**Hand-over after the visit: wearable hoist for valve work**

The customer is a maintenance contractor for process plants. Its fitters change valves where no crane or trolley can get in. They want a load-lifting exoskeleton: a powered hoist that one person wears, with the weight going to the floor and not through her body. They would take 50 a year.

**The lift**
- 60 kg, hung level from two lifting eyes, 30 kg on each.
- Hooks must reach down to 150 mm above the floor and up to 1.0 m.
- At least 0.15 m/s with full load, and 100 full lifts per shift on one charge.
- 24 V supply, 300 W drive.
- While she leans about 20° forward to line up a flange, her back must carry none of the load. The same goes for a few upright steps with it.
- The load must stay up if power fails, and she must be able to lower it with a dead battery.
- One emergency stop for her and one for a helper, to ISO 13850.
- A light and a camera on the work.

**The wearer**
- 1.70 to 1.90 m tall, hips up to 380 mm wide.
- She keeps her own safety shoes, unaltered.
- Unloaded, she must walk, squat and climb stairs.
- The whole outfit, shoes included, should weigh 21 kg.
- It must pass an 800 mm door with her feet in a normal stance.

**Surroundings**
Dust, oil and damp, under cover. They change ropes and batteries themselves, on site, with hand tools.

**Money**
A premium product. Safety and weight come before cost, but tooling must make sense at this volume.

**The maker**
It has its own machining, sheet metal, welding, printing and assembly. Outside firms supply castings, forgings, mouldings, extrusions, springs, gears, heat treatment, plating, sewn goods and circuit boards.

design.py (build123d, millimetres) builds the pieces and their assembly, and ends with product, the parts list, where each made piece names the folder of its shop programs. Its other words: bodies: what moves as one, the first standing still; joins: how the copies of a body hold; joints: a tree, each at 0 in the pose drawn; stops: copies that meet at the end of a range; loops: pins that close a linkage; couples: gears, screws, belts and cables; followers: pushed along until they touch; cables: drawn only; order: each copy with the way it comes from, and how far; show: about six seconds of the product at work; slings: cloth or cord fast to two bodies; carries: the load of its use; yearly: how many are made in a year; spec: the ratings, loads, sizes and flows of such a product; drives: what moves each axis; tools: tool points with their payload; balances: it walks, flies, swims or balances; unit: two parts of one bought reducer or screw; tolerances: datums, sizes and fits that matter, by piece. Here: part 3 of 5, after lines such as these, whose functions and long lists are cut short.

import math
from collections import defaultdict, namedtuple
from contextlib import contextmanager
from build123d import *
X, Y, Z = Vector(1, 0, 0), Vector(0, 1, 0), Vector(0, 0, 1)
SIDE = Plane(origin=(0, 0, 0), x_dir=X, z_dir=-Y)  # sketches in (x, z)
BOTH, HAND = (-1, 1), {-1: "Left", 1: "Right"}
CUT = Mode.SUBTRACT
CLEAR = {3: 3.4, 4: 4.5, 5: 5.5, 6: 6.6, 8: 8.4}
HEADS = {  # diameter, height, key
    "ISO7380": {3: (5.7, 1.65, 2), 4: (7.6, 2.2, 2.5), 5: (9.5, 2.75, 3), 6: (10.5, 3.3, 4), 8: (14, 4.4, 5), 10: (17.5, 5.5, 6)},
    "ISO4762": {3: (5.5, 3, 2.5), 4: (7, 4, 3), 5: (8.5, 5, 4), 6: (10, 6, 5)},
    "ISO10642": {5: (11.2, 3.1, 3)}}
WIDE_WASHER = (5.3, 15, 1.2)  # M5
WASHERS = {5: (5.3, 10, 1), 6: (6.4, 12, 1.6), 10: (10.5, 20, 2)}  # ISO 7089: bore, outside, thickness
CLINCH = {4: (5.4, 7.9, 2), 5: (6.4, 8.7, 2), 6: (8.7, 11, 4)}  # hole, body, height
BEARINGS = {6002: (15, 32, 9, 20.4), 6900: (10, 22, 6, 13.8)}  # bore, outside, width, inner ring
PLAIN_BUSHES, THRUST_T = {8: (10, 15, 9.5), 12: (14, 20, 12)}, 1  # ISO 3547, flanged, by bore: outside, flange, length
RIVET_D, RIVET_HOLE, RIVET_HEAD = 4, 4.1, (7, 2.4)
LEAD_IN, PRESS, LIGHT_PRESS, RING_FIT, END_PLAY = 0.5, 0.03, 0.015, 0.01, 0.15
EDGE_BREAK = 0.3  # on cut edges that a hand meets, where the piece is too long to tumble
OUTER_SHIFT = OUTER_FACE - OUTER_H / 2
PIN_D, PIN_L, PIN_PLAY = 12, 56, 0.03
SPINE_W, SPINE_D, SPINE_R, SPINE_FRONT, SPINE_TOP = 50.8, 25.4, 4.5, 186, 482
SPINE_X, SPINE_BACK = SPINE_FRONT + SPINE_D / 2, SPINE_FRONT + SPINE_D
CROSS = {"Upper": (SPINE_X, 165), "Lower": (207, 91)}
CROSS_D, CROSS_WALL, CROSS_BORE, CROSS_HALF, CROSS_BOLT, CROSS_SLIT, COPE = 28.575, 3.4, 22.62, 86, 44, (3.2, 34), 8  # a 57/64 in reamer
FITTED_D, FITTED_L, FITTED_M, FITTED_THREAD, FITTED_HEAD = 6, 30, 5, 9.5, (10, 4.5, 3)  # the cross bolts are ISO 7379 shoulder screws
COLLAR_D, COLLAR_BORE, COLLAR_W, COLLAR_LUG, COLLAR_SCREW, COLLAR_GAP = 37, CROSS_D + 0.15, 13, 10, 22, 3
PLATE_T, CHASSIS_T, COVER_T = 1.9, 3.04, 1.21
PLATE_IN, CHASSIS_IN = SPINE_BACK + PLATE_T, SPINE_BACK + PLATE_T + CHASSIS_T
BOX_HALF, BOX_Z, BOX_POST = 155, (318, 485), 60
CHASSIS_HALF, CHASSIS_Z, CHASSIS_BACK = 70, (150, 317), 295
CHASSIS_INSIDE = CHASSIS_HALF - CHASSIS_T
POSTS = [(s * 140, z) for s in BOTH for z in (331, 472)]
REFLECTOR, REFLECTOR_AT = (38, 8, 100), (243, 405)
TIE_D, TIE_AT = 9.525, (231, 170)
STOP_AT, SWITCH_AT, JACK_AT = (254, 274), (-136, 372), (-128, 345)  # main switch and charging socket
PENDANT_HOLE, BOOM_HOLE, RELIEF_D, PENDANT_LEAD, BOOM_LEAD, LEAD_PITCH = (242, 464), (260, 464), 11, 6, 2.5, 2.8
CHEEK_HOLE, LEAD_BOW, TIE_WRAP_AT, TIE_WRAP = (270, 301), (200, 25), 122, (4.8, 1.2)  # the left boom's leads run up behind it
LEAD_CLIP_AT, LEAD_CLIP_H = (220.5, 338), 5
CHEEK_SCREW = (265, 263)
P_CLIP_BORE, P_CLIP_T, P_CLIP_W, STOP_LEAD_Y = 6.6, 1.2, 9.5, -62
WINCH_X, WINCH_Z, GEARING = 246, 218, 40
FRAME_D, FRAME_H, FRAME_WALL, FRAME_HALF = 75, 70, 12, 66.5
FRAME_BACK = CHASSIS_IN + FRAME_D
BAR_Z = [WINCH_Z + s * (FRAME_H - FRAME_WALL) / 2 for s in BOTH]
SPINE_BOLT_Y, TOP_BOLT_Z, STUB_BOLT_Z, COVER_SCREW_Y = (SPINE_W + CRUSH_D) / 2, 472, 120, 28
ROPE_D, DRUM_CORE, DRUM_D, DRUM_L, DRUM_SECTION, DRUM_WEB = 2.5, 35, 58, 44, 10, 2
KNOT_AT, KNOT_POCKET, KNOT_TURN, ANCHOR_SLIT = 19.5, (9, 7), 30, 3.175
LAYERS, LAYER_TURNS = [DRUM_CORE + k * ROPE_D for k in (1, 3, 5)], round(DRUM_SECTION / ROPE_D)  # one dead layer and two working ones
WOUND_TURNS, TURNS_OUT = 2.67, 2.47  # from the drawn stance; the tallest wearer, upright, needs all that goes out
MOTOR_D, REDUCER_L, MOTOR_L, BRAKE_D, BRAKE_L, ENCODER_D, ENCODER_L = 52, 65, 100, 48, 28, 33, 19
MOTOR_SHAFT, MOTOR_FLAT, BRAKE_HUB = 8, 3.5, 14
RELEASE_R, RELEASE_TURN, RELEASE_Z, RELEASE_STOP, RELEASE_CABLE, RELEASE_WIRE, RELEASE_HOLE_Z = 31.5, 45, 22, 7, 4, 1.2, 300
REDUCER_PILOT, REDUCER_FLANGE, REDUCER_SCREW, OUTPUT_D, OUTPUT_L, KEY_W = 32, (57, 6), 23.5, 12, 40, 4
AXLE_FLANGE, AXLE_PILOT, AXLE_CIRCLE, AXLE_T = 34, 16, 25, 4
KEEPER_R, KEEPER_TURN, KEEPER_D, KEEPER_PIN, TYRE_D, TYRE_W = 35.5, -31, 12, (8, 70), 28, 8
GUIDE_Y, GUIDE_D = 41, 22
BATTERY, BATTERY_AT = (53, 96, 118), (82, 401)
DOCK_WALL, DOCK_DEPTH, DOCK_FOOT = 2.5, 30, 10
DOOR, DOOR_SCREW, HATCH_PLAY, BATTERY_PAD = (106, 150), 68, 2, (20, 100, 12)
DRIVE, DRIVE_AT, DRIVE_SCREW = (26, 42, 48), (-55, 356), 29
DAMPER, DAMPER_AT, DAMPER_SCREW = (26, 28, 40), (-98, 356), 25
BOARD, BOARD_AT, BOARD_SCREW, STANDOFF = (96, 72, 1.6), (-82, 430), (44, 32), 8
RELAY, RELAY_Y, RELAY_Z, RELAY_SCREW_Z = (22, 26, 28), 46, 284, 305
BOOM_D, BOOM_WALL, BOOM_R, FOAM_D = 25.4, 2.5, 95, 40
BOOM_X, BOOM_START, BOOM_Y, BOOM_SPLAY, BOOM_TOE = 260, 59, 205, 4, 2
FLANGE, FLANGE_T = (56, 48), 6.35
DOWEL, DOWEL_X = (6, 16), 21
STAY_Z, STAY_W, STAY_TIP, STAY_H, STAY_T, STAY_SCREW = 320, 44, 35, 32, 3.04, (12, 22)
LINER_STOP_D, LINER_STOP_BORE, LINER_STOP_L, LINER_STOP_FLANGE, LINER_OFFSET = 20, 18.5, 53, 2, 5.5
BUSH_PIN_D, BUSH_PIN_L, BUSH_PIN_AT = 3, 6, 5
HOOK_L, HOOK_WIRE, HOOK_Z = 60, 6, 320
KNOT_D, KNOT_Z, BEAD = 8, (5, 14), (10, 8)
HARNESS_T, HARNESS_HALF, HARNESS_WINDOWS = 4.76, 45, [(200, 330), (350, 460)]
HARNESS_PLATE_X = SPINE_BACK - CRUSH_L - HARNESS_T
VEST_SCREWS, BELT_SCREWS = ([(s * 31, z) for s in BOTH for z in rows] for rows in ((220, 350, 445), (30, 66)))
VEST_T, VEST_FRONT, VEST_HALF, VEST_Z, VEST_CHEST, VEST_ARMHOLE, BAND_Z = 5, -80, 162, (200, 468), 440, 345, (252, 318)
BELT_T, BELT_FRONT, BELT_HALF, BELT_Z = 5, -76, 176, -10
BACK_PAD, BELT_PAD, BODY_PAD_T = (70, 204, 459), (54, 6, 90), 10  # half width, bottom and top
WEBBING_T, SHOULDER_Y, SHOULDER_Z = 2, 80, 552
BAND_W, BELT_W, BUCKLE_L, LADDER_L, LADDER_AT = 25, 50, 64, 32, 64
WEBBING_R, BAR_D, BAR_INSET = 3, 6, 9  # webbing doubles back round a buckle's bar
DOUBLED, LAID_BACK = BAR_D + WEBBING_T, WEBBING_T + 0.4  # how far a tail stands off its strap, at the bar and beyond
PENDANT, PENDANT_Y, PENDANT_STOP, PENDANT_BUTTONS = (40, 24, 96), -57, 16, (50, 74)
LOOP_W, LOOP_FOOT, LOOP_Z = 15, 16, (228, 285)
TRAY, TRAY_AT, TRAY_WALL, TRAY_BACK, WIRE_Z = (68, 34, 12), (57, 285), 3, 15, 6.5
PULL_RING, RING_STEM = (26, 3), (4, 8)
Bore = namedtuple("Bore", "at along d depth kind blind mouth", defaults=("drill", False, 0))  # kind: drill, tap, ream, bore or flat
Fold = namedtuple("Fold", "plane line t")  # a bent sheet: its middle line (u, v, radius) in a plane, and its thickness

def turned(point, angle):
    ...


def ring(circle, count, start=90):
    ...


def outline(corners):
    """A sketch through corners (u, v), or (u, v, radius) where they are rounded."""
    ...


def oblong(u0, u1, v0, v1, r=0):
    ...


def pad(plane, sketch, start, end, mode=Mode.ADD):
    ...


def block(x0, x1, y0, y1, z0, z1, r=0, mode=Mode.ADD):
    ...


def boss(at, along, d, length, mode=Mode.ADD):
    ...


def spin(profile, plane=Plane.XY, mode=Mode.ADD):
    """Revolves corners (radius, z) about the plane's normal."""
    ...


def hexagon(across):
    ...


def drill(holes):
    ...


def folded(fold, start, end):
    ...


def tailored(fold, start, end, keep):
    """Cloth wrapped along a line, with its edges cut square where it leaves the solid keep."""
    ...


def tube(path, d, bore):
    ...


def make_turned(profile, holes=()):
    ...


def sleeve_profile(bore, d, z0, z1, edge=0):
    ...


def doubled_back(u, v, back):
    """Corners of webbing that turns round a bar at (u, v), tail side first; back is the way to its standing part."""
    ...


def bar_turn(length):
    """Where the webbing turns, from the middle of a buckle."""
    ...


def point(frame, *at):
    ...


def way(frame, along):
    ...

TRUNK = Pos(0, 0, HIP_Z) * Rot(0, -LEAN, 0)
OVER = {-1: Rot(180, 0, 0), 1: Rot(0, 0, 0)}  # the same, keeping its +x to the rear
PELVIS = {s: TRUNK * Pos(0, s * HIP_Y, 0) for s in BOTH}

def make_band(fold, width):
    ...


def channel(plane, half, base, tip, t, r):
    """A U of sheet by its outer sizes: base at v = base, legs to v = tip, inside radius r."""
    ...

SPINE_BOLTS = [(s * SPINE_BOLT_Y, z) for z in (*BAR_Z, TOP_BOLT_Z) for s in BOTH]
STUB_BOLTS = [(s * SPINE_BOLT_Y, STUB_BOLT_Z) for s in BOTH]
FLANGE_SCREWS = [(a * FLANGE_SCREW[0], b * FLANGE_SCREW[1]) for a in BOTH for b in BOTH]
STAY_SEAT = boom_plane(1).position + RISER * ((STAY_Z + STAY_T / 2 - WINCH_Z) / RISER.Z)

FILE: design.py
def make_snap_hook():
    """DIN 5299 C, 60 x 6; the origin is where the rope is tied."""
    # Its sprung gate is drawn shut, as part of the loop
    corners = [(-5, 0, 5), (-13, HOOK_WIRE - HOOK_L, 11), (13, HOOK_WIRE - HOOK_L, 11), (5, 0, 5)]
    top, bottom = (Vector(x, 0, z) for x, z, _ in corners[:2])
    gate = Plane(top, x_dir=Y, z_dir=bottom - top)
    with BuildPart() as part:
        tube(SIDE * outline(corners).outer_wire(), HOOK_WIRE, 0)
        for at in (8, 38):  # hinge and nose
            spin(sleeve_profile(HOOK_WIRE - 1.6, HOOK_WIRE + 1, at, at + 0.6), gate, CUT)
        boss(point(gate.location, -HOOK_WIRE / 2 - 0.3, 0, 12), Y, 2.5, HOOK_WIRE + 0.6)
    return part.part


def make_rope_knot():
    """The rope's eye round the hook: three turns of a scaffold knot, and its end."""
    (low, high), r = KNOT_Z, ROPE_D / 2
    turn, waist = (high - low) / 3, KNOT_D / 2 - r
    wraps = [corner for k in range(3) for corner in ((waist, low + k * turn), (KNOT_D / 2, low + (k + 0.5) * turn, r))]
    with BuildPart() as part:
        Torus(HOOK_WIRE / 2 + r + 0.02, r, rotation=(0, 90, 0))
        spin([(0, low), *wraps, (waist, high), (0, high)])
        boss((0, 0, (low + high) / 2), Vector(-2, 0, -1), ROPE_D, 14)
    return part.part


def make_stop_bead():
    """Rides on the knot, and works the limit switch about 8 under the boom's tip."""
    return make_turned(sleeve_profile(ROPE_D + 0.2, BEAD[0], 0, BEAD[1], 2))


# ---------------------------------------------------------------- back unit

PLAN = Plane((0, 0, 0), x_dir=-Y, z_dir=Z)  # sketches in (-y, x)
BOX_BACK = PLATE_IN + BOX_POST + 2
BACK_PLATE = channel(PLAN, BOX_HALF, SPINE_BACK, BOX_BACK, PLATE_T, 2)
CHASSIS = channel(PLAN, CHASSIS_HALF, PLATE_IN, CHASSIS_BACK, CHASSIS_T, 4)
BOARD_POSTS = [(BOARD_AT[0] + a * BOARD_SCREW[0], BOARD_AT[1] + b * BOARD_SCREW[1]) for a in BOTH for b in BOTH]
BATTERY_SCREWS = [(BATTERY_AT[0], BATTERY_AT[1] + s * (BATTERY[2] / 2 + 11)) for s in BOTH]
DRIVE_SCREWS = [(DRIVE_AT[0], DRIVE_AT[1] + s * DRIVE_SCREW) for s in BOTH]
DAMPER_SCREWS = [(DAMPER_AT[0], DAMPER_AT[1] + s * DAMPER_SCREW) for s in BOTH]
RELEASE_AT = Vector(WINCH_X, 0, WINCH_Z + FRAME_H / 2 + REDUCER_L + MOTOR_L) + Vector(turned((RELEASE_R, 0), RELEASE_TURN))
CHEEK_HOLES = {-1: CHEEK_HOLE, 1: (RELEASE_AT.X, RELEASE_HOLE_Z)}
STAY_SCREWS = [(STAY_SEAT.X + s * STAY_SCREW[0], STAY_Z + STAY_SCREW[1]) for s in BOTH]


def make_back_plate():
    """Front and sides of the upper box; its tongue goes down between spine and chassis."""
    half = [(BOX_HALF + 1, BOX_Z[1], 0), (BOX_HALF + 1, BOX_Z[0], 0), (40, BOX_Z[0], 4), (40, BAR_Z[0] - 9, 4)]
    holes = [(SPINE_BOLTS[:4], CLEAR[6]), (SPINE_BOLTS[4:], CLINCH[6][0]), (POSTS, CLEAR[4]), (BOARD_POSTS, 4.2), (BATTERY_SCREWS + DRIVE_SCREWS + DAMPER_SCREWS, CLINCH[4][0]), ([JACK_AT], 8.2)]
    with BuildPart() as part:
        folded(BACK_PLATE, BAR_Z[0] - 10, BOX_Z[1])
        pad(Plane.YZ, half + [(-y, z, r) for y, z, r in half[::-1]], SPINE_BACK - 1, BOX_BACK + 1, Mode.INTERSECT)
        fillet(part.edges().filter_by(Axis.Y).group_by(Axis.X)[-1], 4)
        drill([Bore((SPINE_BACK, y, z), X, d, PLATE_T) for places, d in holes for y, z in places])
        pad(Plane.YZ, oblong(SWITCH_AT[0] - 6.45, SWITCH_AT[0] + 6.45, SWITCH_AT[1] - 9.6, SWITCH_AT[1] + 9.6), SPINE_BACK, PLATE_IN, CUT)
        for s in BOTH:
            sides = [(STAY_SCREWS, CLINCH[4][0]), ([PENDANT_HOLE if s < 0 else BOOM_HOLE], RELIEF_D)]
            drill([Bore((x, s * BOX_HALF, z), Y * -s, d, PLATE_T) for places, d in sides for x, z in places])
    return part.part


RELAY_SCREWS = [(s * RELAY_Y, RELAY_SCREW_Z) for s in BOTH]

def make_winch_chassis():
    with BuildPart() as part:
        folded(CHASSIS, *CHASSIS_Z)
        fillet(part.edges().filter_by(Axis.Y).group_by(Axis.X)[-1], 10)
        drill([Bore((PLATE_IN, y, z), X, d, CHASSIS_T) for places, d in ((SPINE_BOLTS[:4], CLEAR[6]), (RELAY_SCREWS, CLINCH[4][0])) for y, z in places])
        w, h = FLANGE[0] / 2 + 1, FLANGE[1] / 2 + 1  # the boom flanges pass through, and bear on the winch frame
        pad(SIDE, oblong(BOOM_X - w, BOOM_X + w, WINCH_Z - h, WINCH_Z + h, 9), -CHASSIS_HALF, CHASSIS_HALF, CUT)
        drill([Bore((STOP_AT[0], CHASSIS_HALF, STOP_AT[1]), -Y, 16.2, CHASSIS_T)])  # IEC 60947-5-1, 16 mm
        drill([Bore((TIE_AT[0], CHASSIS_HALF, TIE_AT[1]), -Y, CLEAR[5], 2 * CHASSIS_HALF)])
        drill([Bore((x, s * CHASSIS_HALF, z), Y * -s, RELIEF_D, CHASSIS_T) for s, (x, z) in CHEEK_HOLES.items()])
        drill([Bore((CHEEK_SCREW[0], -CHASSIS_HALF, CHEEK_SCREW[1]), Y, CLEAR[4], CHASSIS_T)])
    return part.part


TIE_HOLES = [Bore((0, 0, s * CHASSIS_INSIDE), Z * -s, 5, 11, "tap", True) for s in BOTH]


def make_chassis_tie():
    """Joins the lower corners of the chassis."""
    return make_turned(sleeve_profile(0, TIE_D, -CHASSIS_INSIDE, CHASSIS_INSIDE), TIE_HOLES)


COVER_R = 3 + COVER_T / 2
UPPER_COVER = Fold(SIDE, [(PLATE_IN + 0.5, BOX_Z[1] - 1), (PLATE_IN + BOX_POST + COVER_T / 2, BOX_Z[1] - 1, COVER_R),
                          (PLATE_IN + BOX_POST + COVER_T / 2, BOX_Z[0] + 1, COVER_R), (PLATE_IN + 0.5, BOX_Z[0] + 1)], COVER_T)
LOWER_COVER = Fold(SIDE, [(BOX_BACK - 1, CHASSIS_Z[1] - 2.5), (FRAME_BACK + COVER_T / 2, CHASSIS_Z[1] - 2.5, COVER_R),
                          (FRAME_BACK + COVER_T / 2, CHASSIS_Z[0] + 2.5, COVER_R), (CHASSIS_IN + 0.5, CHASSIS_Z[0] + 2.5)], COVER_T)
COVER_SCREWS = [(s * COVER_SCREW_Y, z) for s in BOTH for z in BAR_Z]
DOOR_SCREWS = [(BATTERY_AT[0], BATTERY_AT[1] + s * DOOR_SCREW) for s in BOTH]
COVER_IN = PLATE_IN + BOX_POST


def make_upper_cover():
    half = BOX_HALF - PLATE_T - 0.5
    with BuildPart() as part:
        folded(UPPER_COVER, -half, half)
        fillet(part.edges().filter_by(Axis.Z).group_by(Axis.X)[0], 3)
        block(0, BOX_BACK + 1, -CHASSIS_INSIDE, CHASSIS_INSIDE, 0, BOX_Z[0] + 1 + COVER_R + 0.5, mode=CUT)  # open to the lower box
        drill([Bore((COVER_IN, y, z), X, d, COVER_T) for places, d in ((POSTS, 5), (DOOR_SCREWS, CLINCH[4][0])) for y, z in places])
        (y, z), w, h = BATTERY_AT, BATTERY[1] / 2 + HATCH_PLAY, BATTERY[2] / 2 + HATCH_PLAY
        pad(Plane.YZ, oblong(y - w, y + w, z - h, z + h, 6), COVER_IN, BOX_BACK, CUT)  # battery hatch
    return part.part


def make_battery_door():
    """Comes off with two thumb screws; its pad keeps the battery in its dock."""
    with BuildPart() as part:
        block(-DOOR[0] / 2, DOOR[0] / 2, -DOOR[1] / 2, DOOR[1] / 2, 0, PLATE_T, 8)
        drill([Bore((0, s * DOOR_SCREW, 0), Z, 5, PLATE_T) for s in BOTH])
    return part.part


def make_lower_cover():
    with BuildPart() as part:
        folded(LOWER_COVER, 0.5 - CHASSIS_INSIDE, CHASSIS_INSIDE - 0.5)
        fillet(part.edges().filter_by(Axis.Z).group_by(Axis.X)[0], 5)
        drill([Bore((FRAME_BACK, y, z), X, 5, COVER_T) for y, z in COVER_SCREWS])
    return part.part


FRAME_X = (CHASSIS_IN - WINCH_X, FRAME_BACK - WINCH_X)
FRAME_IN = FRAME_H / 2 - FRAME_WALL
REDUCER_SCREWS, AXLE_SCREWS = [(a * REDUCER_SCREW, b * REDUCER_SCREW) for a in BOTH for b in BOTH], ring(AXLE_CIRCLE, 2, 45)
ROPE_X, GUIDE_R = BOOM_X - WINCH_X, (GUIDE_D + ROPE_D) / 2
GUIDES = {s: (ROPE_X + s * GUIDE_R, s * GUIDE_Y) for s in BOTH}
KEEPER_X, KEEPER_Y = turned((KEEPER_R, 0), KEEPER_TURN)
ROOT_SEAT = FRAME_HALF - BOOM_START + LINER_STOP_FLANGE + END_PLAY  # the liner stop bears on this floor
FRAME_HOLES = ([Bore((0, 0, FRAME_H / 2), -Z, REDUCER_PILOT, 2.5, "bore", True, REDUCER_PILOT + 2 * LEAD_IN), Bore((0, 0, FRAME_H / 2), -Z, 17, FRAME_WALL),
                Bore((0, 0, -FRAME_IN), -Z, AXLE_PILOT, FRAME_WALL, "ream")]
               + [Bore((x, y, FRAME_H / 2), -Z, 5, FRAME_WALL, "tap") for x, y in REDUCER_SCREWS]
               + [Bore((x, y, z), -Z, KEEPER_PIN[0] + 0.02, FRAME_WALL, "ream") for x, y in [(KEEPER_X, KEEPER_Y), *GUIDES.values()] for z in (FRAME_H / 2, -FRAME_IN)]
               + [Bore((GUIDES[s][0], s * FRAME_HALF, BAR_Z[0] - WINCH_Z), Y * -s, 4, FRAME_HALF - GUIDE_Y - 3, "tap") for s in BOTH]
               + [Bore((FRAME_X[1], KEEPER_Y, BAR_Z[0] - WINCH_Z), -X, 4, FRAME_X[1] - KEEPER_X - 3, "tap")]
               + [Bore((x, y, -FRAME_H / 2), Z, 4, FRAME_WALL, "tap") for x, y in AXLE_SCREWS]
               + [Bore((FRAME_X[0], y, z - WINCH_Z), X, 6, 15, "tap", True) for y, z in SPINE_BOLTS[:4]]
               + [Bore((FRAME_X[1], y, z - WINCH_Z), -X, 4, 10, "tap", True) for y, z in COVER_SCREWS]
               + [hole for s in BOTH for at in [(ROPE_X, s * FRAME_HALF, 0)] for hole in (Bore(at, Y * -s, 21, FRAME_WALL), Bore(at, Y * -s, BOOM_D + 0.6, ROOT_SEAT, "bore", True))]
               + [Bore((ROPE_X + k * DOWEL_X, s * FRAME_HALF, 0), Y * -s, DOWEL[0] - 0.02, FRAME_WALL, "ream") for s in BOTH for k in BOTH]
               + [Bore((ROPE_X + x, s * FRAME_HALF, z), Y * -s, 6, FRAME_WALL + 4, "tap") for s in BOTH for x, z in FLANGE_SCREWS])


def make_winch_frame():
    """One closed ring ties both boom roots, the reducer and the spine together."""
    (x0, x1), y = FRAME_X, FRAME_HALF
    with BuildPart() as part:
        pad(Plane.XY, [(x0, -y, 5), (x1, -y), (x1, y), (x0, y, 5)], -FRAME_H / 2, FRAME_H / 2)
        pad(Plane.YZ, oblong(FRAME_WALL - y, y - FRAME_WALL, -FRAME_IN, FRAME_IN, 7), x0, x1, CUT)
        for s in BOTH:
            block(ROPE_X + s * 2, ROPE_X - s * 20, s * 31, s * 48, -FRAME_H, FRAME_H, 7, CUT)
        drill(FRAME_HOLES)
    return part.part


DRUM_BORE, DRUM_SEAT = (BEARINGS[6900][1] - RING_FIT) / 2, BEARINGS[6900][2] - DRUM_L / 2
DRUM_GROOVES = [(-DRUM_WEB / 2 - DRUM_SECTION, -DRUM_WEB / 2), (DRUM_WEB / 2, DRUM_WEB / 2 + DRUM_SECTION)]
DRUM_INSIDE = [(DRUM_BORE + LEAD_IN, -DRUM_L / 2), (DRUM_BORE, LEAD_IN - DRUM_L / 2), (DRUM_BORE, DRUM_SEAT), (9, DRUM_SEAT), (9, DRUM_SEAT + 1), (OUTPUT_D / 2 + 0.01, DRUM_SEAT + 1)]  # 6900 seat
KEYWAY = OUTPUT_D / 2 + 1.8  # DIN 6885, 4 x 4
SET_SCREW_Z = DRUM_L / 2 - 3.5
DRUM_HOLES = [Bore((DRUM_D / 2, 0, SET_SCREW_Z), -X, 4, DRUM_D / 2 - KEYWAY, "tap")]


def make_drum():
    """Each rope's knotted end drops from the rim into a slit and a pocket, which are in sight with the lower cover off; four dead turns stay on the core."""
    with BuildPart() as part:
        spin([*sleeve_profile(0, DRUM_D, -DRUM_L / 2, DRUM_L / 2, LEAD_IN)[1:-1], (DRUM_INSIDE[-1][0] + LEAD_IN, DRUM_L / 2), (DRUM_INSIDE[-1][0], DRUM_L / 2 - LEAD_IN), *DRUM_INSIDE[::-1]])
        for z0, z1 in DRUM_GROOVES:
            spin(sleeve_profile(DRUM_CORE, DRUM_D + 2, z0, z1), mode=CUT)
        block(0, KEYWAY, -KEY_W / 2, KEY_W / 2, DRUM_SEAT, DRUM_L, mode=CUT)
        for s in BOTH:
            for w, depth in (KNOT_POCKET, (ANCHOR_SLIT, DRUM_L / 2 - DRUM_GROOVES[1][1])):
                pad(Plane.XY.rotated((0, 0, KNOT_TURN)), oblong(KNOT_AT - w / 2, DRUM_D, -w / 2, w / 2, w / 2), s * (DRUM_L / 2 - depth), s * DRUM_L / 2, CUT)
        drill(DRUM_HOLES)
    return part.part


KEEPER_PROFILE = sleeve_profile(KEEPER_PIN[0] + 0.2, KEEPER_D, 0, 2 * FRAME_IN - 0.6, LEAD_IN)


def make_keeper_roller():
    """Keeps slack rope between the drum's flanges, and carries a tyre for each section."""
    return make_turned(KEEPER_PROFILE)


def make_pinch_tyre():
    """Stretched onto the keeper roller. The outer turn squeezes it by 1 on the second layer and by 3.5 on the third,
    so the coil stays tight, and the drum feeds an empty rope out through the nip."""
    return make_turned(sleeve_profile(KEEPER_D - 0.6, TYRE_D, 0, TYRE_W))


def make_keeper_pin():
    return make_turned(sleeve_profile(0, KEEPER_PIN[0], 0, KEEPER_PIN[1], LEAD_IN))


GUIDE_HALF = FRAME_IN - END_PLAY - THRUST_T
GUIDE_PROFILE = sleeve_profile(PLAIN_BUSHES[KEEPER_PIN[0]][0], GUIDE_D, -GUIDE_HALF, GUIDE_HALF, 2)


def make_guide_roller():
    """Turns the rope into line with its boom; the rope wanders along it as it spools."""
    return make_turned(GUIDE_PROFILE)


AXLE_SHOULDER = (FRAME_H - DRUM_L) / 2
AXLE_END, JOURNAL_R = AXLE_SHOULDER + BEARINGS[6900][2], BEARINGS[6900][0] / 2
AXLE_PROFILE = [(0, -AXLE_T), (AXLE_FLANGE / 2 - LEAD_IN, -AXLE_T), (AXLE_FLANGE / 2, LEAD_IN - AXLE_T), (AXLE_FLANGE / 2, 0), (AXLE_PILOT / 2 - 0.02, 0),
                (AXLE_PILOT / 2 - 0.02, FRAME_WALL - 1), (6.75, AXLE_SHOULDER), (JOURNAL_R, AXLE_SHOULDER), (JOURNAL_R, AXLE_END - LEAD_IN), (JOURNAL_R - LEAD_IN, AXLE_END), (0, AXLE_END)]
AXLE_HOLES = [Bore((x, y, -AXLE_T), Z, CLEAR[4], AXLE_T) for x, y in AXLE_SCREWS]


def make_drum_axle():
    return make_turned(AXLE_PROFILE, AXLE_HOLES)


def make_reducer():
    half, t = REDUCER_FLANGE[0] / 2, REDUCER_FLANGE[1]
    with BuildPart() as part:
        block(-half, half, -half, half, 0, t, 5)
        boss((0, 0, 0), Z, MOTOR_D, REDUCER_L)
        boss((0, 0, 0), -Z, REDUCER_PILOT - 0.04, 2)
        spin([(0, -2), (6.05, -2), (6.05, 20), (16, 20), (16, 58), (8, 58), (8, REDUCER_L), (0, REDUCER_L)], mode=CUT)
        drill([Bore((x, y, 0), Z, CLEAR[5], t) for x, y in REDUCER_SCREWS] + [Bore((x, y, REDUCER_L), -Z, 3, 9) for x, y in MOTOR_SCREWS])
    return part.part


def make_reducer_output():
    with BuildPart() as part:
        spin([(0, -OUTPUT_L), (5.5, -OUTPUT_L), (OUTPUT_D / 2, LEAD_IN - OUTPUT_L), (OUTPUT_D / 2, 20.05), (15.9, 20.05), (15.9, 57.95), (7.1, 57.95), (7.1, 46.9), (0, 46.9)])
        block(0, KEYWAY - 0.3, -KEY_W / 2, KEY_W / 2, 2 - OUTPUT_L, -14, KEY_W / 2)
    return part.part


def flatted_bore(z0, z1):
    """A light press fit on the motor's shaft, whose far end is backed up meanwhile; the flat carries the torque."""
    r = (MOTOR_SHAFT - LIGHT_PRESS) / 2
    pad(Plane.XY, outline(oblong(-r, r, -r, r, r)) - outline(oblong(MOTOR_FLAT, MOTOR_SHAFT, -r, r)), z0, z1, CUT)


def make_reducer_pinion():
    with BuildPart() as part:
        spin(sleeve_profile(0, 14, 47, REDUCER_L - 2))
        flatted_bore(0, REDUCER_L)
    return part.part


MOTOR_SCREWS, BRAKE_SCREWS, ENCODER_SCREWS = ring(45, 4, 45), ring(40, 4), ring(24, 2, 45)
MOTOR_FLANGE = 5


def make_motor_stator():
    with BuildPart() as part:
        spin([(4.05, 0), (MOTOR_D / 2, 0), (MOTOR_D / 2, MOTOR_L), (4.05, MOTOR_L), (4.05, MOTOR_L - 12), (15.5, MOTOR_L - 12), (15.5, 12), (4.05, 12)])
        for x, y in MOTOR_SCREWS:  # flutes for the flange screws
            boss((x, y, MOTOR_FLANGE), Z, 7.6, MOTOR_L, CUT)
        drill([Bore((x, y, 0), Z, CLEAR[3], MOTOR_FLANGE) for x, y in MOTOR_SCREWS] + [Bore((x, y, MOTOR_L), -Z, 3, 9) for x, y in BRAKE_SCREWS])
    return part.part


def make_motor_rotor():
    top, r = MOTOR_L + BRAKE_L + 8, MOTOR_SHAFT / 2
    with BuildPart() as part:
        spin([(0, -17), (r, -17), (r, 12.05), (15, 12.05), (15, MOTOR_L - 12.05), (r, MOTOR_L - 12.05), (r, top), (0, top)])
        for z0, z1 in ((-17, -2), (MOTOR_L + 0.3, top)):  # pinion and brake hub seat on the ends of their flats
            block(MOTOR_FLAT, r, -r, r, z0, z1, mode=CUT)
    return part.part


def make_brake():
    """The release cable draws its lever toward the conduit's stop, which frees the disc; the brake's own springs take it back."""
    r, lever = BRAKE_D / 2, Plane.XY.rotated((0, 0, RELEASE_TURN))
    with BuildPart() as part:
        spin(sleeve_profile(BRAKE_D, BRAKE_D + 4, RELEASE_Z - 3, RELEASE_Z + 3))
        split(bisect_by=Plane(lever.x_dir * -4, z_dir=lever.x_dir), keep=Keep.TOP)
        for z0, z1 in ((RELEASE_Z - 1.5, RELEASE_Z + 1.5), (0, RELEASE_STOP)):
            pad(lever, [(r - 1, -3.5), (RELEASE_R + 3.5, -3.5, 3.5), (RELEASE_R + 3.5, 3.5, 3.5), (r - 1, 3.5)], z0, z1)
        drill([Bore(lever.x_dir * RELEASE_R, Z, RELEASE_WIRE + 0.4, BRAKE_L)])
        spin([(16, 0), (r, 0), (r, BRAKE_L), (5, BRAKE_L), (5, 7), (16, 7)])
        drill([Bore((x, y, 0), Z, CLEAR[3], BRAKE_L) for x, y in BRAKE_SCREWS] + [Bore((x, y, BRAKE_L), -Z, 3, 8) for x, y in ENCODER_SCREWS])
    return part.part


def make_brake_hub():
    with BuildPart() as part:
        pad(Plane.XY, hexagon(BRAKE_HUB), 0.3, 6.7)
        flatted_bore(0, 7)
    return part.part


def make_brake_disc():
    """Floats on the hub's hexagon."""
    with BuildPart() as part:
        spin(sleeve_profile(0, 31, 0.2, 6.8))
        pad(Plane.XY, hexagon(BRAKE_HUB + 0.1), 0, 7, CUT)
    return part.part


def make_encoder():
    return make_turned([(4.5, 0), (ENCODER_D / 2, 0), (ENCODER_D / 2, ENCODER_L), (0, ENCODER_L), (0, 9), (4.5, 9)], [Bore((x, y, 0), Z, CLEAR[3], ENCODER_L) for x, y in ENCODER_SCREWS])


def make_rope_coil():
    """The dead layer, and the turns of the second that lie next to the drum's web."""
    r, dead, wound = ROPE_D / 2, (LAYERS[0] + ROPE_D) / 2, WOUND_TURNS * ROPE_D
    return make_turned([(DRUM_CORE / 2, 0, r), (dead + ROPE_D, 0, r), (dead + ROPE_D, wound, r), (dead, wound), (dead, DRUM_SECTION, r), (DRUM_CORE / 2, DRUM_SECTION, r)])


def make_battery_pad():
    w, h, t = BATTERY_PAD
    with BuildPart() as part:
        block(-w / 2, w / 2, -h / 2, h / 2, 0, t, 2)
    return part.part


def make_case(size, ears=(), r=3):
    """A bought box standing on x = 0, with a screw ear at each height given."""
    depth, w, h = size
    with BuildPart() as part:
        pad(Plane.YZ, oblong(-w / 2, w / 2, -h / 2, h / 2, r), 0, depth)
        for z in ears:
            pad(Plane.YZ, oblong(-7, 7, 0, z + math.copysign(5, z), 2), 0, 2)
            drill([Bore((0, 0, z), X, CLEAR[4], 2)])
    return part.part


def make_battery():
    depth, w, _ = BATTERY
    with BuildPart() as part:
        add(make_case(BATTERY, r=6))
        for s in BOTH:  # finger grips
            pad(Plane.YZ, oblong(s * (w / 2 - 24), s * (w / 2 - 6), -22, 22, 6), depth - 8, depth, CUT)
    return part.part


def make_battery_dock():
    """The battery slides in from behind, onto blade contacts in the block at its foot."""
    w, h = BATTERY[1] / 2, BATTERY[2] / 2
    with BuildPart() as part:
        add(make_case((DOCK_DEPTH, 2 * (w + DOCK_WALL), 2 * (h + DOCK_WALL)), [z - BATTERY_AT[1] for _, z in BATTERY_SCREWS], 6))
        block(0, BATTERY[0] - 6, 2 - w, 20 - w, -h - DOCK_FOOT, -h)
        pad(Plane.YZ, oblong(-w - 0.2, w + 0.2, -h, h + 0.4, 5), 0, BATTERY[0], CUT)
    return part.part


def make_control_board():
    w, h, t = BOARD
    with BuildPart() as part:
        block(-w / 2, w / 2, -h / 2, h / 2, 0, t)
        drill([Bore((a * BOARD_SCREW[0], b * BOARD_SCREW[1], 0), Z, 3.2, t) for a in BOTH for b in BOTH])
    return part.part


def make_reflector():
    w, t, h = REFLECTOR
    with BuildPart() as part:
        block(-w / 2, w / 2, -h / 2, h / 2, 0, t, 5)
        chamfer(part.edges().group_by(Axis.Z)[-1], 2)
        block(4 - w / 2, w / 2 - 4, 4 - h / 2, h / 2 - 4, t - 0.6, t, 2, CUT)  # the lens lies within a rim
        drill([Bore((0, 0, 0), Z, 4, t)])
    return part.part


def make_stop_button():
    return make_turned([(0, -28), (7, -28), (7, -12), (8, -12), (8, 0), (10, 0), (10, 3), (6, 3), (6, 7), (10, 7), (10, 15, 3), (0, 15)])


def make_main_switch():
    with BuildPart() as part:
        block(-9.5, 9.5, -6.35, 6.35, -11, 0)
        block(-3.9, 3.9, -2.4, 2.4, -17.1, -11)
        block(-10.5, 10.5, -7.5, 7.5, 0, 2)
        pad(SIDE, [(-8.3, 2), (8.3, 2), (8.3, 5.1), (-8.3, 3)], -5, 5)
    return part.part


def make_charging_socket():
    return make_turned([(0, -13), (3.25, -13), (3.25, -8), (4, -8), (4, 0), (5, 0), (5, 2), (2.8, 2), (2.8, -7), (0, -7)])


def make_socket_cap():
    return make_turned([(0, -3), (2.8, -3), (2.8, 2), (6, 2), (6, 4, 1), (0, 4)])


def make_strain_relief(cable, pitch=0, wall=PLATE_T):
    """For one cable, or for two side by side."""
    r, bore = RELIEF_D / 2, cable / 2 + 0.05
    with BuildPart() as part:
        spin([(0, 3), (r + 1.5, 3, 1), (r + 1.5, 0), (r, 0), (r, -wall), (r + 0.5, -wall), (r - 0.7, -7), (0, -7)])
        block(-pitch / 2 - bore, pitch / 2 + bore, -bore, bore, -7, 3, bore, CUT)
    return part.part


def make_lead_clip():
    """Holds the pendant's lead, which runs along y, to the side of the box."""
    with BuildPart() as part:
        pad(SIDE, [(-5, 0), (5, 0), (5, 2 * LEAD_CLIP_H - 1, 3), (-5, 2 * LEAD_CLIP_H - 1, 3)], -9, 9)
        boss((0, -9, LEAD_CLIP_H), Y, PENDANT_LEAD + 0.1, 18, CUT)
        block(-2, 2, -9, 9, LEAD_CLIP_H, 2 * LEAD_CLIP_H, mode=CUT)
    return part.part


def make_p_clip():
    """Holds both stop leads to the inside of the left cheek; they run along y."""
    reach, rise, w = STOP_AT[1] - CHEEK_SCREW[1], CHASSIS_INSIDE + STOP_LEAD_Y, P_CLIP_W / 2
    with BuildPart() as part:
        pad(Plane.XY, [(-w, -w, w), (reach, -w), (reach, w), (-w, w, w)], 0, 2 * P_CLIP_T)
        for d, mode in ((P_CLIP_BORE + 2 * P_CLIP_T, Mode.ADD), (P_CLIP_BORE, CUT)):
            boss((reach, -w, rise), Y, d, P_CLIP_W, mode)
        drill([Bore((0, 0, 0), Z, CLEAR[4], 2 * P_CLIP_T)])
    return part.part


# ---------------------------------------------------------------- harness

def make_harness_plate():
    """Stiffens the vest's back and carries the belt, close under its bolts to the stub."""
    with BuildPart() as part:
        pad(Plane.YZ, oblong(-HARNESS_HALF, HARNESS_HALF, 18, SPINE_TOP, 8), 0, HARNESS_T)
        for low, high in HARNESS_WINDOWS:
            pad(Plane.YZ, oblong(-19, 19, low, high, 12), 0, HARNESS_T, CUT)
        holes = [(SPINE_BOLTS + STUB_BOLTS, CLEAR[6]), (VEST_SCREWS + BELT_SCREWS, CLINCH[5][0])]
        drill([Bore((0, y, z), X, d, HARNESS_T) for places, d in holes for y, z in places])
    return part.part


def girth(front, half, t, radii, gap, out=0, back=HARNESS_PLATE_X):
    """One side of a line round the trunk, open at the front; sizes are those of the garment's outside."""
    x0, x1, y = front + t / 2 - out, back - t / 2 + out, half - t / 2 + out
    return [(x0, gap, 0), (x0, y, radii[0] - t / 2 + out), (x1, y, radii[1] - t / 2 + out)]


def both_sides(side):
    return side + [(x, -y, r) for x, y, r in side[::-1]]


def round_front(front, half, radius, out, start, end):
    """Corner and end of a line that follows a garment's rounded front, between two angles off its middle."""
    r, run = radius + out, math.copysign(5, end - start)
    points = [(*turned((-r, r * math.tan(math.radians(end - start) / 2)), -start), r), (*turned((-r, run), -end), 0)]
    return [(front + radius + x, half - radius + y, r) for x, y, r in points]


def through_buckle(front, half, radius):
    """A band's tail, which lets it out by 100, and its turn in the buckle."""
    x = front - WEBBING_T / 2
    tail = round_front(front, half, radius, WEBBING_T / 2 + LAID_BACK, 0, 45)[::-1]
    return [*tail, (x - LAID_BACK, 46, 10), *((x - v, u, r) for u, v, r in doubled_back(bar_turn(BUCKLE_L), 0, 1))]


VEST_RADII, BELT_RADII = (100, 85), (125, 120)
VEST_ROUND, BELT_ROUND = (VEST_FRONT, VEST_HALF, VEST_RADII[0]), (BELT_FRONT, BELT_HALF, BELT_RADII[0])
VEST = Fold(Plane.XY, both_sides(girth(VEST_FRONT, VEST_HALF, VEST_T, VEST_RADII, 1)), VEST_T)  # its fronts lap as the bands are drawn in
VEST_BAND = Fold(Plane.XY, [*through_buckle(*VEST_ROUND), *girth(VEST_FRONT, VEST_HALF, WEBBING_T, VEST_RADII, 0, WEBBING_T)[1:], (HARNESS_PLATE_X + WEBBING_T / 2, HARNESS_HALF + 2)], WEBBING_T)
BELT = Fold(Plane.XY, both_sides([*round_front(*BELT_ROUND, -BELT_T / 2, 90, 25)[::-1], girth(BELT_FRONT, BELT_HALF, BELT_T, BELT_RADII, 0)[2]]), BELT_T)
BELT_BAND = Fold(Plane.XY, [*through_buckle(*BELT_ROUND), *round_front(*BELT_ROUND, WEBBING_T / 2, 0, 55)], WEBBING_T)
SHOULDER_FOOT, SHOULDER_CREST = (VEST_FRONT + VEST_T * 1.5 + WEBBING_T, 462), (5, SHOULDER_Z)
SHOULDER_SLOPE = math.degrees(math.atan2(SHOULDER_CREST[1] - SHOULDER_FOOT[1], SHOULDER_CREST[0] - SHOULDER_FOOT[0]))
SHOULDER_STRAP = Fold(SIDE, [(SHOULDER_FOOT[0], 405), (*SHOULDER_FOOT, 50), (*SHOULDER_CREST, 60), (110, SHOULDER_Z - 8, 70),
                             (HARNESS_PLATE_X - VEST_T * 1.5 - 1, 488, 40), (HARNESS_PLATE_X - VEST_T * 1.5 - 1, 430)], VEST_T)


def on_shoulder(u, v, r=0):
    """A corner of the webbing on the shoulder strap's front slope."""
    x, z = turned((u, v + (VEST_T + WEBBING_T) / 2), SHOULDER_SLOPE)
    return SHOULDER_FOOT[0] + x, SHOULDER_FOOT[1] + z, r


SHOULDER_BEND = (-(VEST_T + WEBBING_T) / 2 * math.tan(math.radians(90 - SHOULDER_SLOPE) / 2), 0, 50 + (VEST_T + WEBBING_T) / 2)
SHOULDER_BAND = Fold(SIDE, [*(on_shoulder(*c) for c in [(-8, LAID_BACK), (24, LAID_BACK, 10), *doubled_back(LADDER_AT - bar_turn(LADDER_L), 0, -1), SHOULDER_BEND]),
                            (VEST_FRONT + VEST_T + WEBBING_T / 2, 405)], WEBBING_T)


def make_vest():
    low, top = VEST_Z
    with BuildPart(mode=Mode.PRIVATE) as keep:
        pad(SIDE, [(-100, low + 18), (-10, low, 60), (200, low), (200, top), (172, top), (150, VEST_ARMHOLE, 60), (-35, VEST_ARMHOLE, 60), (-62, VEST_CHEST), (-100, VEST_CHEST)], -200, 200)
        pad(Plane.YZ, oblong(-48, 48, 418, 520, 20), -100, 0, CUT)  # neck
        pad(Plane.YZ, oblong(-40, 40, 460, 520, 6), 100, 200, CUT)
    with BuildPart() as part:
        tailored(VEST, low - 5, top + 5, keep.part)
        drill([Bore((HARNESS_PLATE_X, y, z), -X, 14, VEST_T) for y, z in SPINE_BOLTS[2:4]] + [Bore((HARNESS_PLATE_X, y, z), -X, CLEAR[5], VEST_T) for y, z in VEST_SCREWS])
    return part.part


def make_belt():
    with BuildPart(mode=Mode.PRIVATE) as keep:
        pad(SIDE, [(-100, -35), (-30, -35, 80), (130, -5, 80), (200, -5), (200, 100), (150, 100, 30), (90, 45, 60), (-30, 15, 80), (-100, 15)], -200, 200)
    with BuildPart() as part:
        tailored(BELT, -40, 105, keep.part)
        drill([Bore((HARNESS_PLATE_X, y, z), -X, CLEAR[5], BELT_T) for y, z in BELT_SCREWS])
    return part.part


def make_body_pad(size, screw_places):
    """Keeps the screw heads off the wearer's back."""
    half, bottom, top = size
    with BuildPart() as part:
        pad(Plane.YZ, oblong(-half, half, bottom, top, 12), 0, BODY_PAD_T)
        drill([Bore((0, y, z), X, WIDE_WASHER[1] + 1, BODY_PAD_T) for y, z in screw_places])
    return part.part


def make_vest_band():
    """Sewn to the vest's back and side only."""
    return make_band(VEST_BAND, BAND_W)


def make_belt_band():
    return make_band(BELT_BAND, BELT_W)


def make_shoulder_strap():
    """Sewn to the vest's back; its front end slides behind the vest's front."""
    return make_band(SHOULDER_STRAP, 50)


def make_shoulder_band():
    """Sewn to the vest's front, and drawn through the ladder lock on the shoulder strap."""
    return make_band(SHOULDER_BAND, BAND_W)


def make_buckle(length, webbing, ends=BOTH):
    """At each adjusting end the webbing goes round a bar, and a lip jams its tail."""
    # A buckle is drawn shut, as one piece
    w, lip = webbing / 2 + 0.5, DOUBLED + WEBBING_T
    with BuildPart() as part:
        block(-length / 2, length / 2, -w - 3, w + 3, 0, lip + 2, 3)
        chamfer(part.edges().group_by(Axis.Z)[-1], 1)
        for s in ends:
            block(s * (bar_turn(length) - WEBBING_T), s * length, -w, w, 0, lip, mode=CUT)
            block(s * (bar_turn(length) - WEBBING_T), s * (length / 2 - 4), -w, w, 0, lip + 2, mode=CUT)
            boss((s * (length / 2 - BAR_INSET), -w, lip / 2), Y, BAR_D, 2 * w)
    return part.part


def make_pendant():
    """Its clip hooks over the vest's top edge, which is the origin; +y is outward."""
    w, t, h = PENDANT
    with BuildPart() as part:
        pad(SIDE, oblong(-w / 2, w / 2, 6 - h, 6, 8), -t, 0)
        chamfer(part.edges().group_by(Axis.Y)[-1], 2)
        pad(Plane.YZ, [(0, 0), (-VEST_T, 0), (0.3 - VEST_T, -6), (0.3 - VEST_T, -28), (-VEST_T, -32), (-VEST_T - 1.5, -32), (-VEST_T - 1.5, 2), (0, 2)], -7, 7)  # its jaw pinches the cloth
        for depth in PENDANT_BUTTONS:
            boss((0, t, -depth), Y, 16, 3)
        boss((0, t, -PENDANT_STOP), -Y, 16, 18, CUT)
    return part.part


def make_pendant_stop_button():
    """The wearer's emergency stop: in sight, and within reach of either hand."""
    return make_turned([(0, -18), (8, -18), (8, 0), (11, 0), (11, 3), (7, 3), (7, 7), (15, 7), (15, 14, 5), (0, 14)])


LOOP_SIDE = [(LOOP_FOOT, WEBBING_T / 2, 0), ((PENDANT_LEAD + WEBBING_T) / 2 + 0.5, WEBBING_T / 2, WEBBING_R), ((PENDANT_LEAD + WEBBING_T) / 2 + 0.5, (PENDANT[1] + PENDANT_LEAD + WEBBING_T) / 2, WEBBING_R)]
LEAD_LOOP = Fold(SIDE, [(-u, v, r) for u, v, r in LOOP_SIDE] + LOOP_SIDE[::-1], WEBBING_T)


def make_lead_loop():
    """Sewn to the vest over the pendant's lead."""
    return make_band(LEAD_LOOP, LOOP_W)


RING_SEAT = TRAY[0] / 2 - TRAY_BACK


def make_release_tray():
    """Sewn to the vest under the right arm. It stops the release cable's conduit, and the ring lies 4 below its rim, where only a finger gets at it."""
    length, w, h = TRAY[0] / 2, TRAY[1] / 2, TRAY[2]
    with BuildPart() as part:
        block(-length, length, -w, w, 0, h, 10)
        chamfer(part.edges().group_by(Axis.Z)[-1], 1)
        block(TRAY_WALL - length, RING_SEAT, TRAY_WALL - w, w - TRAY_WALL, 2, h, 7, CUT)
        drill([Bore((length, 0, WIRE_Z), -X, d, depth) for d, depth in ((RELEASE_CABLE + 0.3, 10), (RELEASE_WIRE + 1, TRAY_BACK))])
        drill([Bore((x, s * 8, 0), Z, 2, 2) for s in BOTH for x in range(-22, 11, 8)])  # for the stitches
    return part.part


def make_release_ring():
    """Swaged on the release cable's wire; slid forward by 10 with about 40 N, it frees the brake for as long as it is held."""
    (d, wire), (stem, length) = PULL_RING, RING_STEM
    with BuildPart() as part:
        with Locations((wire - length - d / 2, 0, 0)):
            Torus((d - wire) / 2, wire / 2, rotation=(0, 0, 180))
        boss((0, 0, 0), -X, stem, length + 0.5)
    return part.part

# ---------------------------------------------------------------- standard parts

def make_screw(standard, d, length):
    r, tip = d / 2, 0.1 * d
    shank = [(0, -length), (r - tip, -length), (r, tip - length)]
    with BuildPart() as part:
        if standard == "ISO4026":
            top, key, height = 0, d / 2, d
            spin(shank + [(r, 0), (0, 0)])
        else:
            head, height, key = HEADS[standard][d]
            top = 0 if standard == "ISO10642" else height
            spin(shank + {"ISO10642": [(r, -height), (head / 2, 0)],
                          "ISO4762": [(r, 0), (head / 2, 0), (head / 2, height - tip), (head / 2 - tip, height)],
                          "ISO7380": [(r, 0), (head / 2, 0), (head / 2, 0.15 * height), (0.42 * head, 0.7 * height, 0.8 * height), (0.22 * head, height)]}[standard] + [(0, top)])
        pad(Plane.XY, hexagon(key), top - 0.55 * height, top, CUT)
    return part.part


def make_cross_bolt():
    (head, height, key), shoulder, r, end = FITTED_HEAD, (FITTED_D - PIN_PLAY) / 2, FITTED_M / 2, -FITTED_L - FITTED_THREAD
    with BuildPart() as part:
        spin([(0, end), (r - LEAD_IN, end), (r, end + LEAD_IN), (r, -FITTED_L), (shoulder - EDGE_BREAK, -FITTED_L), (shoulder, EDGE_BREAK - FITTED_L), (shoulder, 0),
              (head / 2, 0), (head / 2, height - LEAD_IN), (head / 2 - LEAD_IN, height), (0, height)])
        pad(Plane.XY, hexagon(key), height / 2, height, CUT)
    return part.part


def make_tapping_screw():
    """Pan head, 4.2 x 19, for plastics."""
    with BuildPart() as part:
        spin([(0, -19), (0.4, -19), (2.1, -15.6), (2.1, 0), (4, 0), (4, 3.5, 1.5), (0, 3.5)])
        for w, h in ((2.1, 0.45), (0.45, 2.1)):
            block(-w, w, -h, h, 1.6, 4, mode=CUT)
    return part.part


def make_rivet(grip):
    r, (head, height) = RIVET_D / 2, RIVET_HEAD
    half = [(r, 0), (head / 2, 0), (head / 2 - 0.5, height, 2.6), (0, height)]
    return make_turned(half + [(c[0], -grip - c[1], *c[2:]) for c in half[::-1]])


def make_nut(d, across, height, collar=0):
    with BuildPart() as part:
        pad(Plane.XY, hexagon(across), 0, height)
        if collar:
            boss((0, 0, height), Z, 0.9 * across, collar)
        boss((0, 0, 0), Z, d, height + collar, CUT)
    return part.part


def make_washer(bore, outside, t):
    return make_turned(sleeve_profile(bore, outside, 0, t))


def make_plain_bush(bore):
    outside, flange, length = PLAIN_BUSHES[bore]
    end = THRUST_T - length
    return make_turned([(bore / 2 + 0.02, end), (outside / 2 - 0.3, end), (outside / 2 + 0.02, end + 0.6), (outside / 2 + 0.02, 0), (flange / 2, 0), (flange / 2, THRUST_T), (bore / 2 + 0.02, THRUST_T)])


def make_dowel():
    return make_turned(sleeve_profile(0, DOWEL[0], 0, DOWEL[1], 0.6))


def make_thumb_screw():
    return make_turned([(0, -8), (1.6, -8), (2, -7.6), (2, 0), (8, 0), (8, 3.5, 0.5), (0, 3.5)])


def make_spring_pin():
    return make_turned(sleeve_profile(1.8, BUSH_PIN_D, 0, BUSH_PIN_L, 0.2))


def make_clinch_nut(d):
    hole, body, height = CLINCH[d]
    return make_turned([(d / 2, -0.9), (hole / 2, -0.9), (hole / 2, 0), (body / 2, 0), (body / 2, height), (d / 2, height)])


def make_bearing_ring(number, outer):
    bore, outside, width, race = BEARINGS[number]
    return make_turned(sleeve_profile(race + 0.1, outside, 0, width, 0.3) if outer else sleeve_profile(bore, race, 0, width))


# ---------------------------------------------------------------- assembly, in the order of the bench

PLACES, BODIES, JOINS, ORDER = defaultdict(list), defaultdict(list, trunk=[]), [], [[]]
SCREW_NAMES = {"ISO7380": "Button screw", "ISO4762": "Cap screw", "ISO10642": "Countersunk screw", "ISO4026": "Set screw"}
SCREWS, RIVETS = {}, {}


def seat(frame, at, up, x_dir=None):
    return frame * Plane(at, x_dir=x_dir, z_dir=up).location


def place(piece, where, body):
    PLACES[piece].append(where)
    BODIES[body].append(f"{piece}-{len(PLACES[piece])}")
    return BODIES[body][-1]


def put(piece, where, body="trunk", come=None, travel=40, join=(), **how):
    """Adds a copy and its step; come is the side it comes from, join lists (copy, kind)."""
    name = place(piece, where, body)
    ORDER[-1].append({"put": [name], **({"from": come, "travel": travel} if come else {}), **how})
    JOINS.extend([name, other, kind] for other, kind in join)
    return name


def put_all(piece, places, body, come, travel, join=(), then=()):
    names = [place(piece, where, body) for where in places]
    ORDER[-1].append({"put": names, **({"path": [come * travel, *then]} if then else {"from": come, "travel": travel})})
    JOINS.extend([name, other, kind] for name in names for other, kind in join)
    return names


def screws(standard, d, length, frame, seats, up, body="trunk", then=()):
    piece = f"{SCREW_NAMES[standard]} M{d}x{length} with nylon patch"
    SCREWS[piece] = (standard, d, length)
    return put_all(piece, [seat(frame, at, up) for at in seats], body, way(frame, up), length + 1, then=then)


def rivets(grip, frame, seats, up, body="trunk"):
    piece = f"Rivet {RIVET_D}x{grip:g}"
    RIVETS[piece] = grip
    put_all(piece, [seat(frame, at, up) for at in seats], body, way(frame, up), grip + 4)


def cloth_screws(frame, seats, up, body="trunk"):
    """Cloth and webbing are held under wide washers, so that they come off for washing."""
    put_all("Wide washer", [seat(frame, at, up) for at in seats], body, way(frame, up), 5)
    screws("ISO7380", 5, 16, frame, [Vector(at) + up * WIDE_WASHER[2] for at in seats], up, body)


@contextmanager
def bench(name, come, travel):
    """What is put inside is built aside, and then goes in as one."""
    ORDER.append([])
    yield
    steps = ORDER.pop()
    ORDER[-1] += [{"group": name, "steps": steps}, {"put": [f"@{name}"], "from": come, "travel": travel}]


def bearing(number, where, outer_body, inner_body, come, housing):
    """Tight in its housing, a push fit on its shaft."""
    rings = [place(f"Bearing {number} outer ring", where, outer_body), place(f"Bearing {number} inner ring", where, inner_body)]
    ORDER[-1].append({"put": rings, "from": come, "travel": 15})
    JOINS.append([rings[0], housing, "press"])


def thread_buckle(buckle, where, band, places, body="trunk", sewn=(), buckle_sewn=()):
    """A buckle, and the webbing that runs through it."""
    name = put(buckle, where, body, way(where, Z), 15, [(other, "sew") for other in buckle_sewn])
    return [put(band, at, body, join=[(name, "tie"), *((other, "sew") for other in sewn)], in_place="threaded") for at in places]


def fit_frame():
    """Spine and hip arms are TIG-welded in jigs that share the sleeves' centres."""
    (x0, z0), (x1, z1) = CROSS["Lower"], CROSS["Upper"]
    up = way(TRUNK, Z)
    spine = put("Spine", TRUNK * Pos(x1, 0, z1))
    put_all("Crush tube", [seat(TRUNK, (SPINE_BACK, y, z), -X) for y, z in SPINE_BOLTS], "trunk", way(TRUNK, -X), 30, [(spine, "weld")])
    upper = put("Cross sleeve", TRUNK * Pos(x1, 0, z1), come=-up, join=[(spine, "weld")])
    stub = put("Spine stub", TRUNK * Pos(x0, 0, z0) * Rot(0, math.degrees(math.atan2(x1 - x0, z1 - z0)), 0), come=-up, join=[(upper, "weld")])
    sleeves = {"Upper": upper, "Lower": put("Cross sleeve", TRUNK * Pos(x0, 0, z0), come=-up, join=[(stub, "weld")])}
    put_all("Crush tube", [seat(TRUNK, (SPINE_BACK, y, z), -X) for y, z in STUB_BOLTS], "trunk", way(TRUNK, -X), 30, [(stub, "weld")])
    put("Spine plug", TRUNK * Pos(SPINE_X, 0, SPINE_TOP), come=up, travel=15, join=[(spine, "press")])
    for s in BOTH:
        collars = {level: TRUNK * Pos(x, s * (CROSS_HALF - COLLAR_W / 2), z) * Rot(0, 90 * (level == "Upper"), 0) * Rot(90 if level == "Upper" else -90, 0, 0) for level, (x, z) in CROSS.items()}
        for level, collar in collars.items():
            put("Sleeve collar", collar, come=Y * s, join=[(sleeves[level], "clamp")])
        with bench(f"{HAND[s]} hip arm", Y * s, 100):
            lever = put("Hip lever", PELVIS[s] * OVER[s] * Pos(0, OUTER_SHIFT, 0))
            for level, (x, z) in CROSS.items():
                put(f"{HAND[s]} {level.lower()} pelvic tube", TRUNK * Pos(x, 0, z), come=up if level == "Upper" else way(TRUNK, Vector(1, 0, 0.3)), join=[(lever, "weld"), (sleeves[level], "clamp")])
        for (level, (x, z)), k in zip(CROSS.items(), (1, -1)):
            head, tail = (seat(TRUNK, (x, s * CROSS_BOLT, z + j * CROSS_D / 2), Z * j) for j in (k, -k))
            put("Washer M6", head, come=up * k, travel=5)
            put("Cross bolt", head * Pos(0, 0, WASHERS[FITTED_D][2]), come=up * k, travel=FITTED_L + FITTED_THREAD + 1)
            put("Washer M5", tail, come=up * -k, travel=12)
            put("Lock nut M5", tail * Pos(0, 0, WASHERS[FITTED_M][2]), come=up * -k, travel=12)
            screws("ISO4762", 5, 20, collars[level], [(COLLAR_SCREW, COLLAR_LUG, 0)], Y)
